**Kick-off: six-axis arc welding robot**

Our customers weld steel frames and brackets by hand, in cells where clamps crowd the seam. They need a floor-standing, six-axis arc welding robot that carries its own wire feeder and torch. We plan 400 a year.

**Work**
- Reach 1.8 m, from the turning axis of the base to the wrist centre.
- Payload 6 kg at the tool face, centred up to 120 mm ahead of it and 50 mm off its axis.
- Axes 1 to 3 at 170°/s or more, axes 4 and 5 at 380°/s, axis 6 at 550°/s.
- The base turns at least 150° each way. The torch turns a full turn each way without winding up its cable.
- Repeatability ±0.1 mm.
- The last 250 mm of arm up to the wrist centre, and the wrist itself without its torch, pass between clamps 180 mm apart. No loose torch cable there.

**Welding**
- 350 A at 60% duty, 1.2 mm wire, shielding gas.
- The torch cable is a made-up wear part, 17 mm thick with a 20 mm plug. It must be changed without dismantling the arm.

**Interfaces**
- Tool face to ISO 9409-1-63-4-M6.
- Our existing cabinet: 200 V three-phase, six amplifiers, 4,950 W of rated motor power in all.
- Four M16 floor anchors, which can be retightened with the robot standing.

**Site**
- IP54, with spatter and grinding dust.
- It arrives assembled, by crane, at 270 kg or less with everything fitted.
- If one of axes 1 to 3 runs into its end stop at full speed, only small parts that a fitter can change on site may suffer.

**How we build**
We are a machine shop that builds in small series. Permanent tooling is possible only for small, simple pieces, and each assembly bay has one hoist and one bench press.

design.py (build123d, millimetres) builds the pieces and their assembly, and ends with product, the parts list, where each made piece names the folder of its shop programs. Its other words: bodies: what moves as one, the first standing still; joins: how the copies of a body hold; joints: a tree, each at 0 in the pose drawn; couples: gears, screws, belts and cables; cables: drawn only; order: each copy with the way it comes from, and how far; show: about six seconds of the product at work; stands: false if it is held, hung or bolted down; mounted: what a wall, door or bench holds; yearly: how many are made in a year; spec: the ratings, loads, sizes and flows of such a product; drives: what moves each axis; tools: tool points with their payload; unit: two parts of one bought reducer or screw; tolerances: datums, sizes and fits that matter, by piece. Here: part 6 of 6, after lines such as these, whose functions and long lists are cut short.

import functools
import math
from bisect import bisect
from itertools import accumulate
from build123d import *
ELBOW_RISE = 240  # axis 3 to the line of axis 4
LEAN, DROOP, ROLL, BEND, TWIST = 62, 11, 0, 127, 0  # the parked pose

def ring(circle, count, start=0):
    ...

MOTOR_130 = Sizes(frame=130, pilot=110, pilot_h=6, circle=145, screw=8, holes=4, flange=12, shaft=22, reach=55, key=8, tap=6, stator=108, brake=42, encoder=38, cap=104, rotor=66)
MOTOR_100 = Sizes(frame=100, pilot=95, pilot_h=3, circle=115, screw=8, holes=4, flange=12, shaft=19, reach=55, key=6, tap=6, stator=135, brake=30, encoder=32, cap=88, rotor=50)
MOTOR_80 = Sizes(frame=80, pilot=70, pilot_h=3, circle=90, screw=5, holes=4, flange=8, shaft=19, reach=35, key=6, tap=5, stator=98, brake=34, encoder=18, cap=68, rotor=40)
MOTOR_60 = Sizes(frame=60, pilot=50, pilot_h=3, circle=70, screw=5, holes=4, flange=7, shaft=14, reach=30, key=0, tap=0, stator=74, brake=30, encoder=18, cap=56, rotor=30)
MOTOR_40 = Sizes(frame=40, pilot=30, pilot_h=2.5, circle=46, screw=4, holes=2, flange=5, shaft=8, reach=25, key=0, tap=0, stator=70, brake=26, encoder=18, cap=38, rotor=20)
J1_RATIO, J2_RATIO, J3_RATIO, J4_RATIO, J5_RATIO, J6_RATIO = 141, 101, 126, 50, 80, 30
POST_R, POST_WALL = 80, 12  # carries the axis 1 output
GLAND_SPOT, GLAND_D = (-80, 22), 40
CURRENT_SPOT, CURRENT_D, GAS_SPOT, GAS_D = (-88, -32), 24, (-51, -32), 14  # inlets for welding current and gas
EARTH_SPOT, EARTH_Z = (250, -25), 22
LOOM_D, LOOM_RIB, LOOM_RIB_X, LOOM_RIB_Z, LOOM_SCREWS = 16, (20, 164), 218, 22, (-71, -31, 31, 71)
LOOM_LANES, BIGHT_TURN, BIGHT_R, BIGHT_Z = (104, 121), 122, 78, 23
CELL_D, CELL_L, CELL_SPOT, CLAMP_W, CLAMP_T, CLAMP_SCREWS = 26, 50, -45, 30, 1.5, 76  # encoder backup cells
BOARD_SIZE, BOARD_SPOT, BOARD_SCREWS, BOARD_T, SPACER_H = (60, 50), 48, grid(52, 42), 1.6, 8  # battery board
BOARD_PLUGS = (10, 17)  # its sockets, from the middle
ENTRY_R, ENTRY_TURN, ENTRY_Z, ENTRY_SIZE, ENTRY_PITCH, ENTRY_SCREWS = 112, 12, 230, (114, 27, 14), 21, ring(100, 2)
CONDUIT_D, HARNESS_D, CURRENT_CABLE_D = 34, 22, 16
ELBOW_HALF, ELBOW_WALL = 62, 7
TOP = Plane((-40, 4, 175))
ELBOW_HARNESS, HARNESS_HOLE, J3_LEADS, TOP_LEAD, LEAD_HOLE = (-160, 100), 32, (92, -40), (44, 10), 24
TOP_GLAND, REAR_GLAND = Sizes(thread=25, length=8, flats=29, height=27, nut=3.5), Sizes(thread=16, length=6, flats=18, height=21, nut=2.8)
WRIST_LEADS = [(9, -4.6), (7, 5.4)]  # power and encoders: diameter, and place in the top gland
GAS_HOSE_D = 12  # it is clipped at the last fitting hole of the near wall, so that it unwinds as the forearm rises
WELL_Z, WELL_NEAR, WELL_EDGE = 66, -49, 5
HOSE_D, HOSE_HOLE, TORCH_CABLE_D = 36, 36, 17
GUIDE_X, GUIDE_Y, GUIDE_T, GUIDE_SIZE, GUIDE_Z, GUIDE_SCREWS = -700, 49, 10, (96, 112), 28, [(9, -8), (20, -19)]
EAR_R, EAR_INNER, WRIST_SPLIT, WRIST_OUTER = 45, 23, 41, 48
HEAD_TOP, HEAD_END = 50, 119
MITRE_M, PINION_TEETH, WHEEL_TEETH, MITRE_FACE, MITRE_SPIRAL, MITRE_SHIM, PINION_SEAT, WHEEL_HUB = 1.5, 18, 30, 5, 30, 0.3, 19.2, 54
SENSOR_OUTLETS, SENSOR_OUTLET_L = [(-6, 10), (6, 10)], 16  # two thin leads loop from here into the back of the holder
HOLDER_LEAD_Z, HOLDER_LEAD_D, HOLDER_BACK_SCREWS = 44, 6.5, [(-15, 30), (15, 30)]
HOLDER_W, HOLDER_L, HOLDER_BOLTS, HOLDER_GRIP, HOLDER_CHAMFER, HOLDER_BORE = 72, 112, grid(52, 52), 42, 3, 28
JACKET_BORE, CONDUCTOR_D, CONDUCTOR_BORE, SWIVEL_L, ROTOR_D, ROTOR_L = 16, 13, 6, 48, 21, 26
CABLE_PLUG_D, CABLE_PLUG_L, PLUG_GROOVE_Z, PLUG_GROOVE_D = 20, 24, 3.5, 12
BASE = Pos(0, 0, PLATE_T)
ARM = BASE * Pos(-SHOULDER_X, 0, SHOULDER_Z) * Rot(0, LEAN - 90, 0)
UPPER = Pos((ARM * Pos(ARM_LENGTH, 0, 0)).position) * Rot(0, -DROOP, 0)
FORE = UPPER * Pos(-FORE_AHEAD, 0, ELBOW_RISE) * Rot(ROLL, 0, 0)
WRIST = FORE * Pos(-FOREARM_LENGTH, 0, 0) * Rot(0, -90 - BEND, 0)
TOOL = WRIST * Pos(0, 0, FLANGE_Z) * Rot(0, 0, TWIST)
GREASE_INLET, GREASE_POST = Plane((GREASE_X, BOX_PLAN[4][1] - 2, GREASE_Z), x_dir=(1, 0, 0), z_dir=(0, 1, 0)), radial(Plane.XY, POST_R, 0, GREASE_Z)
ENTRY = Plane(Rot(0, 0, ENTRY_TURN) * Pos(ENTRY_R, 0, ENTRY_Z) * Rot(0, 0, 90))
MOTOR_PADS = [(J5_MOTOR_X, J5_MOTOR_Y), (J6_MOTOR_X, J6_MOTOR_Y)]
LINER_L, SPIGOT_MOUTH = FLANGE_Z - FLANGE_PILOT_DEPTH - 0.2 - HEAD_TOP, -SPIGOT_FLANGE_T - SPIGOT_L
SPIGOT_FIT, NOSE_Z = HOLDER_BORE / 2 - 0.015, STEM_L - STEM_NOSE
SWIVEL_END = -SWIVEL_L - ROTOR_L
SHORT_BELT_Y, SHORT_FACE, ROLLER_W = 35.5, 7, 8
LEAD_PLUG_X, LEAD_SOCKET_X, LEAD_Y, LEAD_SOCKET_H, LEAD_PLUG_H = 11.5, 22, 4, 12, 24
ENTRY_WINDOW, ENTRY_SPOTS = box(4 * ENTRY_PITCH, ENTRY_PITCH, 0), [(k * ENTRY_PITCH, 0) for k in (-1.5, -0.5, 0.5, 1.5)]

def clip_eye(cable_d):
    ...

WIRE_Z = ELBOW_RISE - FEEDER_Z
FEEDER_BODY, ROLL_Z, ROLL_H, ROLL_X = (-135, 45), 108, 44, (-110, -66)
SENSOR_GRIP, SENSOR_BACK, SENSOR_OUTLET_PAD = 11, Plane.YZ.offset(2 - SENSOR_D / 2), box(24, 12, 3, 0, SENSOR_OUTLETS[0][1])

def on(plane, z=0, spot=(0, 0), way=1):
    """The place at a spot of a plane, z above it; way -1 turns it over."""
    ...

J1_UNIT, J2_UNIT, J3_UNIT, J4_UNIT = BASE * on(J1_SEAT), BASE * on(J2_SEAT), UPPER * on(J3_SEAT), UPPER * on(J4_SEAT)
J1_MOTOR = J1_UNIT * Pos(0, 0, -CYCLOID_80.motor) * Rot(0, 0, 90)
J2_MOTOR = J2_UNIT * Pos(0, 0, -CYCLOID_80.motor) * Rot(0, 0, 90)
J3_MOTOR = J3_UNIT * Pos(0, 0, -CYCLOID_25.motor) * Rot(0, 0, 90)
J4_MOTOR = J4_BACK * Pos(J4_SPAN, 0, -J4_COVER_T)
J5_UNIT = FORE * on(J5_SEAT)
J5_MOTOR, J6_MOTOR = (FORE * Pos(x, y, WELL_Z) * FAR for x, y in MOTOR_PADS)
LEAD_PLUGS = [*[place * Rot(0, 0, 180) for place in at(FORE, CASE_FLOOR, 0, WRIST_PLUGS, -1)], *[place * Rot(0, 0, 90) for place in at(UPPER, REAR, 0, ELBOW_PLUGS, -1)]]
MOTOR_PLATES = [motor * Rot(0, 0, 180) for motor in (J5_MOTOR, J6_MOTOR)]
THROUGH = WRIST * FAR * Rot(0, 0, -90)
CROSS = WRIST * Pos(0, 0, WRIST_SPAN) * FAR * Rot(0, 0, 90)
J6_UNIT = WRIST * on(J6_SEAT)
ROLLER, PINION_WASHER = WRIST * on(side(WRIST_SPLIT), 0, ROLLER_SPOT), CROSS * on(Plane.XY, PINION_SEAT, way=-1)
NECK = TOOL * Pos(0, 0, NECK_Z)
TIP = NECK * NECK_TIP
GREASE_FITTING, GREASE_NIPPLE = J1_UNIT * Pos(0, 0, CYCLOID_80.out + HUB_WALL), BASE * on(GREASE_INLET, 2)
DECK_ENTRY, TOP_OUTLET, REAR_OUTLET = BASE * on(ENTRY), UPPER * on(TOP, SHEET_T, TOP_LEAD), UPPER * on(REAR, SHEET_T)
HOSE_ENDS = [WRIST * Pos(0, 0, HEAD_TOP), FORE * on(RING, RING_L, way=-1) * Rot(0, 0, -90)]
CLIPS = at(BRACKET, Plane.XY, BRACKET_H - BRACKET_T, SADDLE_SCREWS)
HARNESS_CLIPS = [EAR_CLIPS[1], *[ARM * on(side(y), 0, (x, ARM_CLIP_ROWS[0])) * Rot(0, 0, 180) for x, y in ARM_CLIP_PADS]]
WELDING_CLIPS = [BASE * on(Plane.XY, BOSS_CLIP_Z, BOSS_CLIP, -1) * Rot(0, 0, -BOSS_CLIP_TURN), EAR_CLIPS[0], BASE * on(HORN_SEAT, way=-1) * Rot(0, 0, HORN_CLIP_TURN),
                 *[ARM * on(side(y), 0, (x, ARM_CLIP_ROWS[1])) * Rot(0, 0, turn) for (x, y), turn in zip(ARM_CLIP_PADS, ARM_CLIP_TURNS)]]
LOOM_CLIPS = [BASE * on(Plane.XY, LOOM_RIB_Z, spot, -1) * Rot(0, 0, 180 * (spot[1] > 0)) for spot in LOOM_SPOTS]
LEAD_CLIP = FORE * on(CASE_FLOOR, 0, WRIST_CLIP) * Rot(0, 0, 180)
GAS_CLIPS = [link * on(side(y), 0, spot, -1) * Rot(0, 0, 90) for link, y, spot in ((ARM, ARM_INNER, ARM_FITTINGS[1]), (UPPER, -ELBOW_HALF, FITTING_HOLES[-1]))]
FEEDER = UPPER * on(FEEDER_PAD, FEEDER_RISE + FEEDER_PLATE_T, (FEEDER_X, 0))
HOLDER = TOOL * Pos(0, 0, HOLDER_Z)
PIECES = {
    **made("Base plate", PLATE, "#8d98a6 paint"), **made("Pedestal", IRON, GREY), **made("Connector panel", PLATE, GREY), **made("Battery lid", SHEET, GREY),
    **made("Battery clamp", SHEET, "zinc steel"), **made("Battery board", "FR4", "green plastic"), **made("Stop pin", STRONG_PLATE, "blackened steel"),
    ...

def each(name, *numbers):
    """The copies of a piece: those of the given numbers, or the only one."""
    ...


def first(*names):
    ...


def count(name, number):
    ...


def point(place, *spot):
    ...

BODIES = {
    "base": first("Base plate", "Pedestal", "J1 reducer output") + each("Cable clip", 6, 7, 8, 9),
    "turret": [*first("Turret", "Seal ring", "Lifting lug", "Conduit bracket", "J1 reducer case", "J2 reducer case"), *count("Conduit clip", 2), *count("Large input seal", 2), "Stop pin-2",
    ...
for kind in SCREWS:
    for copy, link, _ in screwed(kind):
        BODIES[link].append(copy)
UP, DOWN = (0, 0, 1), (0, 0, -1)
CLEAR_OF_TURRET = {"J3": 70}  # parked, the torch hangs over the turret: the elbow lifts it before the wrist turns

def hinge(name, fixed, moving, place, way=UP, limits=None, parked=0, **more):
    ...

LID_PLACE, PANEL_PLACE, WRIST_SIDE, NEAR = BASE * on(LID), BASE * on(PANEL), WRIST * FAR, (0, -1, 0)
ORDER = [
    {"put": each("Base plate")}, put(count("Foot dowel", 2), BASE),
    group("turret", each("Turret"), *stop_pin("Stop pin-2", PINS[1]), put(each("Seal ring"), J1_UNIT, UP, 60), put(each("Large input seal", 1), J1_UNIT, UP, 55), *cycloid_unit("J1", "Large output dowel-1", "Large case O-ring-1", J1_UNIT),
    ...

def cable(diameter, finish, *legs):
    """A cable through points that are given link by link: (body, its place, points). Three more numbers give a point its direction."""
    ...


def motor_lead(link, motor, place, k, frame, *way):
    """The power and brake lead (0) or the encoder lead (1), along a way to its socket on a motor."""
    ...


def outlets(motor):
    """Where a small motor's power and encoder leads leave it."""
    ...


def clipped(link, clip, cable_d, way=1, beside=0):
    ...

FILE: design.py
def loom(socket_spot, in_box, k, lane, on_floor, entry, *beyond):
    """One loom: from its socket through clip k, along the floor, round its bight and back under the deck to its place in the entry frame."""
    way, rise = (1 if k > 1 else -1), ENTRY_Z - BIGHT_Z - 2 * BIGHT_R
    clamp = ENTRY.from_local_coords(ENTRY_SPOTS[entry])
    clamp_turn, clamp_r = way * math.degrees(math.atan2(clamp.Y, clamp.X)), math.hypot(clamp.X, clamp.Y)
    slants = [math.radians(slant) for slant in range(0, 181, 30)]
    run = [(lane, turn, BIGHT_Z) for turn in (50, 74, 98)] + [(lane, BIGHT_TURN + math.degrees(BIGHT_R * math.sin(slant) / lane), BIGHT_Z + BIGHT_R * (1 - math.cos(slant))) for slant in slants]
    last = clamp_turn + math.degrees(rise / clamp_r)
    run += [(lane, last + (BIGHT_TURN - last) * share, BIGHT_Z + 2 * BIGHT_R) for share in (2 / 3, 1 / 3, 0)]
    run += [(clamp_r + (lane - clamp_r) * share, clamp_turn + math.degrees(rise * (1 - math.cos(slant)) / clamp_r), ENTRY_Z - rise * math.sin(slant)) for share, slant in ((0.7, slants[2]), (0.2, slants[1]))]
    run = [(*ring(2 * r, 1, way * turn)[0], z) for r, turn, z in run]
    return cable(LOOM_D, BLACK, ("base", PANEL_PLACE, [(*socket_spot, -14, *DOWN)]), ("base", BASE, in_box), clipped("base", LOOM_CLIPS[k], LOOM_D, way),
                 ("base", BASE, [(x, way * y, z) for x, y, z in on_floor] + run[:7]), ("turret", BASE, run[7:]), ("turret", DECK_ENTRY, [(*ENTRY_SPOTS[entry], z, *UP) for z in (0, ENTRY_SIZE[2])]), *beyond)


BLACK, RED, YELLOW = "black rubber", "#e8503c plastic", "#c3c24e plastic"
INNER_WAY, OUTER_WAY = [(156, 20, 31), (108, 44, 25)], [(161, 50, 33), (114, 60, 29)]  # from the clips to the lanes
# Where the harness joins or branches
DECK_FORKS, DECK_JOIN = [(*tuple(ENTRY.from_local_coords((*spot, ENTRY_SIZE[2]))), *UP) for spot in ENTRY_SPOTS[2:]], ("turret", HARNESS_CLIPS[0], [(18, *clip_eye(HARNESS_D)[1:], -1, 0, 0)])
ELBOW_FORK, REAR_FORK, WRIST_FORK, CONDUIT_END = (ELBOW_HARNESS[0], 44, ELBOW_HARNESS[1], *NEAR), (118, 4, 30), (-488, 68, -6), (118, -102, 292)
GAS_SLEEVE = [("arm", ARM, [(222, 129, -143, 6, -6, -1)]), ("elbow", UPPER, [(-28, -26, -90, 5, -1, 0)])]  # the ends of the yellow-green sleeve on the gas hose
PLUG_TOP, SOCKET_TOP = (LEAD_PLUG_X, LEAD_Y, LEAD_PLUG_H), (LEAD_SOCKET_X, LEAD_Y, LEAD_SOCKET_H)
HOSE_WAY = [("forearm", HOSE_ENDS[1], [(0, 0, SPIGOT_MOUTH, *DOWN)]), ("forearm", FORE, [(-555, -8, 14), (-630, -10, 35), (GUIDE_X + 4, 0, 55), (-784, 0, 63, -1, 0, 0), (-824, 0, 47), (-841, 0, 10)]),
            ("wrist", HOSE_ENDS[0], [(0, 0, SPIGOT_MOUTH, *UP)])]
CABLES = [
    # The looms are braided sleeves: power and signals for the arm, and power and encoders for J1 and J2. The fullest holds two 9 mm leads, 63% of it
    loom((-8, -28), [(296, -19, 39), (263, -41, 35)], 0, LOOM_LANES[1], OUTER_WAY, 0, ("turret", BASE, [(131, -2, 286), (166, 18, 305), (194, 53, 296), (194, 93, 274), (165, 124, 259)]), DECK_JOIN),
    loom((0, 22), [(286, -3, 75), (261, -9, 46)], 1, LOOM_LANES[0], INNER_WAY, 1, ("turret", BASE, [(128, 20, 284), (161, 46, 297), (178, 84, 281), (161, 121, 261)]), DECK_JOIN),
    loom((20, -28), [(279, 16, 37)], 2, LOOM_LANES[0], INNER_WAY, 2),
    loom((62, 22), [(286, 59, 75), (261, 55, 46)], 3, LOOM_LANES[1], OUTER_WAY, 3),
    motor_lead("turret", MOTOR_100, J1_MOTOR, 0, BASE, DECK_FORKS[0], (100, 17, 288), (82, -17, 315), (62, -55, 333), (40, -90, 357), (14, -96, 393)),
    motor_lead("turret", MOTOR_100, J1_MOTOR, 1, BASE, DECK_FORKS[1], (91, 33, 267), (94, -1, 271), (85, -35, 268), (64, -63, 267), (42, -87, 281), (27, -104, 307), (14, -113, 376), (9, -105, 410), (3, -82, 435)),
    motor_lead("turret", MOTOR_130, J2_MOTOR, 0, BASE, DECK_FORKS[0], (112, 24, 290), (97, -12, 314), (71, -49, 315), (37, -80, 306), (-2, -102, 294), (-91, -122, 287), (-132, -124, 307)),
    motor_lead("turret", MOTOR_130, J2_MOTOR, 1, BASE, DECK_FORKS[1], (97, 28, 265), (99, -6, 263), (89, -40, 264), (70, -70, 267), (13, -108, 274), (-85, -145, 290), (-115, -155, 305), (-139, -161, 329)),
    # The arm's two looms go on in one sleeve, which their leads fill to 70%
    cable(HARNESS_D, BLACK, DECK_JOIN, clipped("turret", HARNESS_CLIPS[0], HARNESS_D, -1), ("turret", BASE, [(55, 194, 250), (0, 213, 247), (-57, 218, 260)]),
          ("arm", ARM, [(-17, 212, -133), (-7, 196, -80), (30, 178, -39), (84, 159, -19)]), clipped("arm", HARNESS_CLIPS[1], HARNESS_D, -1),
          ("arm", ARM, [(213, 143, -31), (264, 121, -46), (319, 104, -52), (433, 104, -49), (487, 121, -43), (537, 148, -30)]), clipped("arm", HARNESS_CLIPS[2], HARNESS_D, -1), ("arm", ARM, [(661, 158, -19)]),
          ("elbow", UPPER, [(-46, 172, -8), (-48, 198, 36), (-83, 225, 63), (-132, 240, 57), (-182, 229, 50), (-215, 193, 67), (-213, 150, 93), (-178, 113, 105), (ELBOW_HARNESS[0], ELBOW_HALF + 3, *ELBOW_FORK[2:]), ELBOW_FORK])),
    motor_lead("elbow", MOTOR_80, J3_MOTOR, 0, UPPER, ELBOW_FORK, (-148, 1, 97), (-116, -30, 89), (-73, -41, 84), (16, -27, 77), (54, -13, 57), (79, -5, 20), (91, -15, -21), (94, -59, -42, *NEAR),
               (81, -96, -54), (53, -105, -72), (18, -102, -74)),
    motor_lead("elbow", MOTOR_80, J3_MOTOR, 1, UPPER, ELBOW_FORK, (-153, -5, 98), (-119, -39, 88), (-71, -48, 79), (27, -33, 69), (65, -21, 42), (81, -20, -5), (88, -59, -37, *NEAR),
               (79, -101, -47), (54, -121, -66), (18, -126, -66)),
    cable(LOOM_D, BLACK, ("elbow", UPPER, [ELBOW_FORK, (-143, 2, 98), (-103, -20, 91), (-57, -21, 83), (-12, -14, 76), (33, -4, 68), (76, 3, 51), REAR_FORK])),
    *[cable(d, BLACK, ("elbow", UPPER, [REAR_FORK]), ("elbow", place, [(SOCKET_TOP[0] - 1, LEAD_Y, 46), (*SOCKET_TOP, *DOWN)])) for d, place in zip((7, 9, 7), LEAD_PLUGS[2:])],
    *[cable(5, BLACK, ("elbow", J4_MOTOR, [(*outlet, 1, 0, 0)]), ("elbow", UPPER, way), ("elbow", LEAD_PLUGS[2], [(LEAD_PLUG_X, LEAD_Y + v, LEAD_PLUG_H, *DOWN)]))
      for outlet, v, way in zip(outlets(MOTOR_60), (2.6, -2.6), ([(-33, -3, 93), (-11, -8, 88), (29, -13, 90), (67, -17, 76), (138, -24, 37)], [(-9, -1, 95), (17, -4, 90), (59, -10, 80), (135, -18, 38)]))],
    # The wrist harness: power and brakes, and the encoders apart from them. They lie beside the torch cable through axis 4, and twist over the 520 mm between the top gland and their clip in the forearm
    *[cable(d, BLACK, ("elbow", place, [(*PLUG_TOP, *UP)]), ("elbow", UPPER, [(131, y, 39), (89, y + 2, 61), (50, y + 2, 89), (18, TOP.origin.Y + TOP_LEAD[1] + v, 124)]),
            ("elbow", TOP_OUTLET, [(0, v, z, *UP) for z in (-TOP_GLAND.length, TOP_GLAND.height)]), ("elbow", UPPER, [(-6, 13 + v, 228 + w / 2), (-36, 13 + v, ELBOW_RISE + w), *[(x, 7, ELBOW_RISE + w, -1, 0, 0) for x in (-120, -185)]]),
            ("forearm", FORE, [(-255, 7, w, -1, 0, 0), (-330, 15, w - 4), (-402, 27, w - 8), (-421, 40, w - 8), (-433, 60, w - 8)]), clipped("forearm", LEAD_CLIP, LOOM_D, 1, beside), ("forearm", FORE, [WRIST_FORK]))
      for (d, v), place, y, w, beside in zip(WRIST_LEADS, LEAD_PLUGS[3:], (1, 21), (4.5, -4), (-3.5, 4.5))],
    *[cable(7, BLACK, ("forearm", FORE, [WRIST_FORK, *way]), ("forearm", place, [(LEAD_SOCKET_X, LEAD_Y + 9, 7)])) for place, way in zip(LEAD_PLUGS, ([(-520, 64, -3)], []))],
    *[cable(5, BLACK, ("forearm", plate, [(u, v, w), (u + 2.8, way * 6, w + 14)]), ("forearm", FORE, [(x - 24.3, 35, WELL_Z + way * 6), *[(a, b + way * 3, c) for a, b, c in run]]),
            ("forearm", place, [(LEAD_PLUG_X + way * 2.5, LEAD_Y + 7.5, LEAD_PLUG_H - 5)]))
      for plate, (x, _), place, run in zip(MOTOR_PLATES, MOTOR_PADS, LEAD_PLUGS, ([(-543, 62, 58), (-550, 66, 34), (-543, 74, 4)], [(-491, 60, 56), (-492, 66, 32), (-491, 74, 8)]))
      for (u, v, w), way in zip(outlets(MOTOR_40), (-1, 1))],
    cable(6, "white plastic", ("base", GREASE_FITTING, [(0, 0, 18, *UP), (0, 0, 40)]), ("base", BASE * on(GREASE_POST), [(0, 0, z, *UP) for z in (-POST_WALL - 20, 100)]), ("base", GREASE_NIPPLE, [(0, 0, z, *UP) for z in (-98, -24)])),
    *[cable(2.5, "red plastic", ("base", LID_PLACE, [(-CELL_L / 2, CELL_SPOT + way * CELL_D / 2, -CELL_D / 2), (-33, CELL_SPOT + way * CELL_D / 2 + 8, -24), (-30, 0, -32), (way * BOARD_PLUGS[0], 24, -30), (way * BOARD_PLUGS[0], BOARD_SPOT - BOARD_PLUGS[1], -12)]))
      for way in (1, -1)],
    cable(4, BLACK, ("base", LID_PLACE, [(0, BOARD_SPOT + BOARD_PLUGS[1], -12, *DOWN), (8, BOARD_SPOT + 24, -42)]), ("base", PANEL_PLACE, [(80, 36, z, *UP) for z in (-44, -14)])),
    cable(CONDUIT_D, "#2a2b2d plastic", ("base", PANEL_PLACE, [(*GLAND_SPOT, -5), (*GLAND_SPOT, 40)]), ("base", BASE, [(485, -50, 160), (675, 75, 215), (840, 110, 220), (825, -5, 190), (650, -135, 185), (495, -140, 210)]),
          ("turret", BASE, [(410, -100, 268)]), *[clipped("turret", clip, CONDUIT_D, -1) for clip in CLIPS], ("turret", BASE, [CONDUIT_END])),
    # The gas hose is one length: before, in and after its sleeve. It is tied to the welding cable at each of its clips up to the arm, shares its loop round axis 2, and passes the back of the arm beyond the buffer
    cable(GAS_HOSE_D, BLACK, ("turret", BASE, [(118, -96, 299), (82, -76, 296), (60, -39, 294), (70, 8, 293), (101, 48, 293), (117, 90, 276), (91, 141, 258), (47, 155, 254), (8, 159, 273),
                                               (-37, 168, 300), (-92, 183, 304), (-135, 200, 302), (-178, 211, 306), (-210, 206, 326)]),
          ("arm", ARM, [(-92, 188, -21), (-65, 168, -5), (-21, 153, -13), (19, 152, -38), (80, 149, -73)]), clipped("arm", WELDING_CLIPS[3], CURRENT_CABLE_D, 1, -18), ("arm", ARM, [(205, 142, -137)]), GAS_SLEEVE[0]),
    cable(GAS_HOSE_D, YELLOW, GAS_SLEEVE[0], ("arm", ARM, [(244, 76, -123), (242, 67, -112)]), clipped("arm", GAS_CLIPS[0], GAS_HOSE_D, -1), ("arm", BASE, [(77, 50, 583), (150, 42, 616), (240, 40, 641), (370, 25, 645)]),
          ("elbow", UPPER, [(-90, -8, -95)]), GAS_SLEEVE[1]),
    cable(GAS_HOSE_D, BLACK, GAS_SLEEVE[1], ("elbow", UPPER, [(60, -44, -97), (135, -66, -88)]), clipped("elbow", GAS_CLIPS[1], GAS_HOSE_D, -1),
          ("elbow", UPPER, [(206, -66, 61), (286, -27, 88), (309, 0, 113), (304, 23, 156)]), ("elbow", FEEDER, [(FEEDER_BODY[1], 28, 30, -1, 0, 0)])),
    cable(CURRENT_CABLE_D, BLACK, ("turret", BASE, [(118, -103, 287), (77, -86, 284), (60, -44, 279)]), clipped("turret", WELDING_CLIPS[0], CURRENT_CABLE_D), ("turret", BASE, [(93, 40, 280), (113, 64, 272), (113, 94, 258)]),
          clipped("turret", WELDING_CLIPS[1], CURRENT_CABLE_D, -1), ("turret", BASE, [(55, 141, 245), (26, 145, 243)]), clipped("turret", WELDING_CLIPS[2], CURRENT_CABLE_D, -1), ("turret", BASE, [(-48, 169, 287), (-91, 186, 290), (-136, 201, 287), (-181, 210, 292), (-220, 209, 316)]),
          ("arm", ARM, [(-106, 194, -16), (-72, 175, 8), (-28, 160, 5), (13, 154, -16), (52, 152, -41), (93, 149, -63)]), clipped("arm", WELDING_CLIPS[3], CURRENT_CABLE_D), ("arm", ARM, [(375, 153, -90)]),
          clipped("arm", WELDING_CLIPS[4], CURRENT_CABLE_D), ("arm", ARM, [(680, 160, -86)]),
          ("elbow", UPPER, [(60, 165, -105), (230, 110, -95), (350, 20, -60), (425, 0, -15), (460, 0, 105), (415, 0, 205), (335, 20, ELBOW_RISE)]), ("elbow", FEEDER, [(FEEDER_BODY[1], 32, WIRE_Z)])),
    cable(6, RED, ("elbow", FEEDER, [(-110, -48, 80), (-108, -76, 72)]), ("elbow", UPPER, [(125, -84, 180), (230, -72, 100), (315, -72, 62), (400, -72, 48), (425, -60, 100), (380, -30, 150), (310, -10, 185)]), ("elbow", FEEDER, [(FEEDER_BODY[1], -10, 40)])),
    cable(6, RED, ("elbow", UPPER, [ELBOW_FORK, (-150, 20, 99), (-122, 9, 96), (-10, 22, 85), (44, 25, 67), (140, 6, 11)]), ("elbow", REAR_OUTLET, [(0, 0, z, *UP) for z in (-REAR_GLAND.length, REAR_GLAND.height)]),
          ("elbow", UPPER, [(262, -22, 16), (315, -64, 66), (330, -50, 130), (290, -30, 175)]), ("elbow", FEEDER, [(FEEDER_BODY[1], -30, 30)])),
    cable(HOSE_D, "#1e1f21 rubber", *HOSE_WAY),
    cable(TORCH_CABLE_D, BLACK, ("elbow", FEEDER, [(FEEDER_BODY[0] - 22, 0, WIRE_Z)]), ("elbow", UPPER, [(-40, -6, ELBOW_RISE), (-120, -6, ELBOW_RISE), (-185, -6, ELBOW_RISE)]), ("forearm", FORE, [(-255, -6, 0), (-380, 0, 0)]),
          *HOSE_WAY, ("wrist", WRIST, [(0, 0, HEAD_END)]), ("cable end", NECK, [(0, 0, SWIVEL_END - CABLE_PLUG_L)])),
    *[cable(3, BLACK, ("tool", TOOL * on(SENSOR_BACK), [(u, v, -SENSOR_OUTLET_L, *DOWN)]), ("tool", TOOL, [(-82, u, 20), (-88, u / 2, 44), (-74, u / 4, 66)]),
            ("tool", HOLDER, [(x, u / 4, HOLDER_LEAD_Z, 1, 0, 0) for x in (-HOLDER_W / 2 - 8, -SPIGOT_FIT)])) for u, v in SENSOR_OUTLETS],
    cable(CURRENT_CABLE_D, BLACK, ("base", PANEL_PLACE, [(*CURRENT_SPOT, -28, *DOWN)]), ("base", BASE, [(278, -92, 27), (237, -102, 25), (205, -111, 52), (205, -109, 94), (236, -98, 120), (276, -88, 113)]),
          ("base", PANEL_PLACE, [(GLAND_SPOT[0] - 4, GLAND_SPOT[1], -14)])),
    cable(10, YELLOW, ("base", PANEL_PLACE, [(*GAS_SPOT, -24, *DOWN)]), ("base", BASE, [(298, -54, 33), (273, -62, 27), (248, -68, 32), (235, -73, 53), (241, -75, 77), (263, -74, 91)]),
          ("base", PANEL_PLACE, [(GLAND_SPOT[0] + 10, GLAND_SPOT[1], -14)])),
    cable(5, YELLOW, ("base", PANEL_PLACE, [(-14, -40, -14, *DOWN)]), ("base", BASE, [(304, -14, 25), (278, -17, 23), (EARTH_SPOT[0] + 6, EARTH_SPOT[1] + 2, EARTH_Z + 3)])),
]

product = {
    "name": "Six-axis arc welding robot",
    "yearly": 400,
    "pieces": PIECES,
    "bodies": BODIES,
    "joins": [["Seal ring-1", "Turret-1", "press"], ["Large input seal-1", "Seal ring-1", "press"], ["Large input seal-2", "Turret-1", "press"], ["Small input seal-1", "Elbow housing-1", "press"],
              ["Wrist bearing outer ring-2", "Wrist head-1", "glue"], ["Wrist bearing inner ring-3", "Cross shaft-1", "press"],
              *[[f"Hose clamp-{k}", f"Hose cuff-{k}", "clamp"] for k in (1, 2)], ["Hose cuff-1", "Wrist liner-1", "press"], ["Hose cuff-2", "Hose spigot-1", "press"],
              ["Wrist bearing inner ring-1", "Through shaft-1", "press"], ["Deck seal-1", "Pedestal-1", "glue"], ["Cell pad-1", "Battery clamp-1", "glue"],
              ["Tail bearing inner ring-1", "Through shaft-1", "press"], ["Tail bearing outer ring-1", "J5 reducer input shaft-1", "glue"], ["J4 cover seal-1", "J4 belt cover-1", "glue"],
              ["Foot dowel-1", "Base plate-1", "press"], ["Foot dowel-2", "Base plate-1", "press"], ["Wrist dowel-1", "Wrist plate-1", "press"], ["Wrist dowel-2", "Wrist plate-1", "press"],
              ["Hole plug-1", "Wrist head-1", "press"], ["Flange seal-1", "Tool flange-1", "press"],
              ["Stop pin-1", "Pedestal-1", "press"], ["Stop pin-2", "Turret-1", "press"], ["Stop buffer-1", "Stop pin-1", "press"],
              ["Elbow stop pin-1", "Elbow housing-1", "press"], ["Elbow stop buffer-1", "Elbow stop pin-1", "press"],
              ["Top cover seal-1", "Top cover-1", "glue"], *[[f"Plate seal-{k}", "J4 motor plate-1", "glue"] for k in (1, 2)],
              *[[f"Shoulder buffer-{k}", f"Buffer stud-{k}", "glue"] for k in (1, 2)], *[[dowel, "Forearm-1", "press"] for dowel in ("Ring dowel-1", *count("Cover dowel", 3))], ["Stem pin-1", "Torch stem-1", "press"],
              *[[dowel, f"J{k} reducer output-1", "press"] for k, dowel in enumerate(count("Large output dowel", 2) + each("Output dowel", 1), 1)],
              *[[dowel, f"J{k} reducer output-1", "glue"] for k, dowel in enumerate(each("Output dowel", 2) + count("Small output dowel", 2), 4)]],  # retaining compound
    "joints": [
        hinge("J1", "base", "turret", J1_UNIT, DOWN, (-170, 170)),
        hinge("J2", "turret", "arm", J2_UNIT, DOWN, (-90, 155), -LEAN),
        hinge("J3", "arm", "elbow", J3_UNIT, UP, (-85, 180), -LEAN - DROOP),
        hinge("J4", "elbow", "forearm", J4_UNIT, DOWN, (-190, 190), ROLL, after=CLEAR_OF_TURRET),
        hinge("J5", "forearm", "wrist", J5_UNIT, DOWN, (-130, 130), -BEND, after=CLEAR_OF_TURRET),
        hinge("J6", "wrist", "tool", J6_UNIT, UP, (-400, 400), TWIST, after=CLEAR_OF_TURRET),
        hinge("J1 rotor", "turret", "J1 rotor", J1_MOTOR, DOWN), hinge("J2 rotor", "turret", "J2 rotor", J2_MOTOR, DOWN), hinge("J3 rotor", "elbow", "J3 rotor", J3_MOTOR),
        hinge("J4 input", "elbow", "J4 input", J4_UNIT, DOWN), hinge("J4 rotor", "elbow", "J4 rotor", J4_MOTOR, DOWN),
        hinge("J5 input", "forearm", "J5 input", J5_UNIT, DOWN), hinge("J5 rotor", "forearm", "J5 rotor", J5_MOTOR),
        hinge("J6 input", "wrist", "J6 input", J6_UNIT), hinge("cross shaft", "wrist", "cross shaft", CROSS * Pos(0, 0, SHORT_BELT_Y)),
        hinge("through shaft", "wrist", "through shaft", THROUGH * Pos(0, 0, WRIST_SPLIT)), hinge("J6 rotor", "forearm", "J6 rotor", J6_MOTOR),
        hinge("roller", "wrist", "roller", ROLLER * Pos(0, 0, 6)), hinge("cable swivel", "tool", "cable end", NECK * Pos(0, 0, 12 - SWIVEL_L)),
    ],
    "couples": [
        *[{"follows": f"{axis} rotor", "drive": axis, "ratio": ratio, "between": first(f"{axis} reducer input gear", f"{axis} reducer output"), "unit": True}
          for axis, ratio in (("J1", -J1_RATIO), ("J2", J2_RATIO), ("J3", -J3_RATIO))],
        *[{"follows": f"{axis} input", "drive": axis, "ratio": -ratio, "between": first(f"{axis} reducer input shaft", f"{axis} reducer output"), "unit": True}
          for axis, ratio in (("J4", J4_RATIO), ("J5", J5_RATIO), ("J6", J6_RATIO))],
        {"follows": "J4 rotor", "drive": "J4 input", "between": ["J4 motor pulley-1", "J4 pulley-1"], "belt": "J4 belt-1"},
        {"follows": "J5 rotor", "drive": "J5 input", "between": ["J5 motor pulley-1", "J5 pulley-1"], "belt": "J5 belt-1"},
        {"follows": "cross shaft", "drive": "J6 input", "ratio": -WHEEL_TEETH / PINION_TEETH, "between": ["Mitre pinion-1", "Mitre wheel-1"]},
        {"follows": "through shaft", "drive": "cross shaft", "between": ["Plain wrist pulley-1", "Wrist pulley-1"], "belt": "Wrist belt-1"},
        {"follows": "J6 rotor", "drive": "through shaft", "between": ["Motor pulley-1", "Hubless pulley-1"], "belt": "J6 belt-1"},
    ],
    "drives": [
        {"joint": "J1", "by": first("J1 motor stator", "J1 motor rotor"), "rated": 540, "peak": 1600, "speed": 195, "brake": True},
        {"joint": "J2", "by": first("J2 motor stator", "J2 motor rotor"), "rated": 768, "peak": 1960, "speed": 195, "brake": True},
        {"joint": "J3", "by": first("J3 motor stator", "J3 motor rotor"), "rated": 235, "peak": 610, "speed": 205, "brake": True},
        # Less the drag of the unloaded reducers, the motors give J4 (1.27 x 40 / 24 - 0.85) x 50 = 63, J5 (0.48 x 24 / 22 - 0.25) x 80 = 22, and J6 (0.48 x 0.9 x 30 / 18 - 0.3) x 30 = 12.6 N m
        {"joint": "J4", "by": first("J4 motor stator", "J4 motor rotor"), "rated": 27, "peak": 80, "speed": 425, "brake": True},
        {"joint": "J5", "by": first("Wrist motor stator", "Wrist motor rotor"), "rated": 21, "peak": 43, "speed": 425, "brake": True},
        {"joint": "J6", "by": ["Wrist motor stator-2", "Wrist motor rotor-2"], "rated": 11, "peak": 33, "speed": 629, "brake": True, "with": "J5"},
    ],
    "tools": [{"on": "Tool flange-1", "at": point(TOOL), "payload_kg": 6}],
    # Supply, all from the cabinet through the two 24 B sockets; its stop button and door switch drop the drives' contactor and the brake rail, which closes the brakes
    #   200 V three-phase from six servo amplifiers: J1 8 A, J2 10 A, J3 4.5 A, J4 2.8 A, J5 and J6 1.4 A each, three times that at peak; power socket, harness, each motor's power lead
    #     J1 and J2 (24 and 30 A at peak) take the six 40 A contacts, J3 to J6 (13.5 A at most) the twelve of 16 A
    #   24 V, 3 A from the brake relays to the six brakes; the power socket's twelve 10 A contacts, and the same leads
    #   5 V, 0.6 A and the serial lines to the six encoders; 36 of the signal socket's 64 contacts, harness, each encoder lead. The two 3.6 V cells on the battery board keep the turn counts, 0.3 mA
    #     J4 and the wrist harness have their plugs on the elbow's rear cover, and J5 and J6 theirs in the forearm's belt case
    #   24 V, 20 mA through the collision sensor's contact to the stop input; signal socket, harness, torch cable, the swivel's two rings, and the two leads that loop from the holder to the sensor
    #   Protective earth from the power socket to the earth screw in the pedestal, and in each power lead to its motor and the link that carries it; fuses are in the cabinet
    #   42 V, 3 A for the feeder and its gas valve, floating; signal socket, harness, the red leads
    # From the welding source, insulated from the robot at the feeder's plate, the swivel, the neck's jacket and the holder's disc
    #   350 A at 60% duty: current plug, conduit, the 70 mm2 cable, feeder, the torch cable's 60 mm2, its plug, the swivel with a contact band at each end (6 W each), the neck's copper tube of 104 mm2, tip holder, contact tip, wire; it returns by the work's own lead
    #   Shielding gas: gas coupling, conduit, the gas hose, the feeder's valve, torch cable, swivel, neck, tip holder, nozzle
    #   Wire comes from the cell's drum to the feeder's rear inlet. The torch cable holds liner, gas tube, copper and sensor leads, and is one cable here
    "cables": CABLES,
    "order": ORDER,
    "show": [
        {"move": {"J1": -25, "J2": 70, "J3": 45, "J4": 0, "J5": 50, "J6": 0}, "seconds": 1.5},
        {"move": {"J1": -30, "J2": 105, "J3": 75, "J4": -25, "J5": 75, "J6": -120}, "seconds": 1},
        {"move": {"J1": 0, "J2": 98, "J3": 62, "J4": 0, "J5": 73, "J6": 0}, "seconds": 1.2, "steady": True},
        {"move": {"J1": 30, "J2": 105, "J3": 75, "J4": 25, "J5": 75, "J6": 120}, "seconds": 1.2, "steady": True},
        {"move": {"J1": 35, "J2": 70, "J3": 70, "J4": 90, "J5": 150, "J6": 300}, "seconds": 1},
        {"move": {"J1": 15, "J2": 40, "J3": 40, "J4": 0, "J5": 30, "J6": 0}, "seconds": 0.8},
        {"move": {"J1": 0, "J2": 0, "J3": 0, "J4": 0, "J5": 0, "J6": 0}, "seconds": 0.8},
    ],
    "tolerances": {"together": [["Wrist plate", "Wrist head"], ["Base plate", "Pedestal"], ["Forearm", "Forearm cover"]]},
    "stands": False,
    "mounted": ["Base plate-1"],
    # IP54 holds with liquid gasket under the covers and a foam plug in the cable tube, which aren't drawn
    "spec": {"grams": 237000, "volts": 200, "watts": 4950, "ip": 54,
             "flows": [{"of": "argon", "bar": 0.1, "in": point(TIP, 0, 0, -6), "out": point(TIP, 6.5, 0, 66), "bore": 2}]},
}
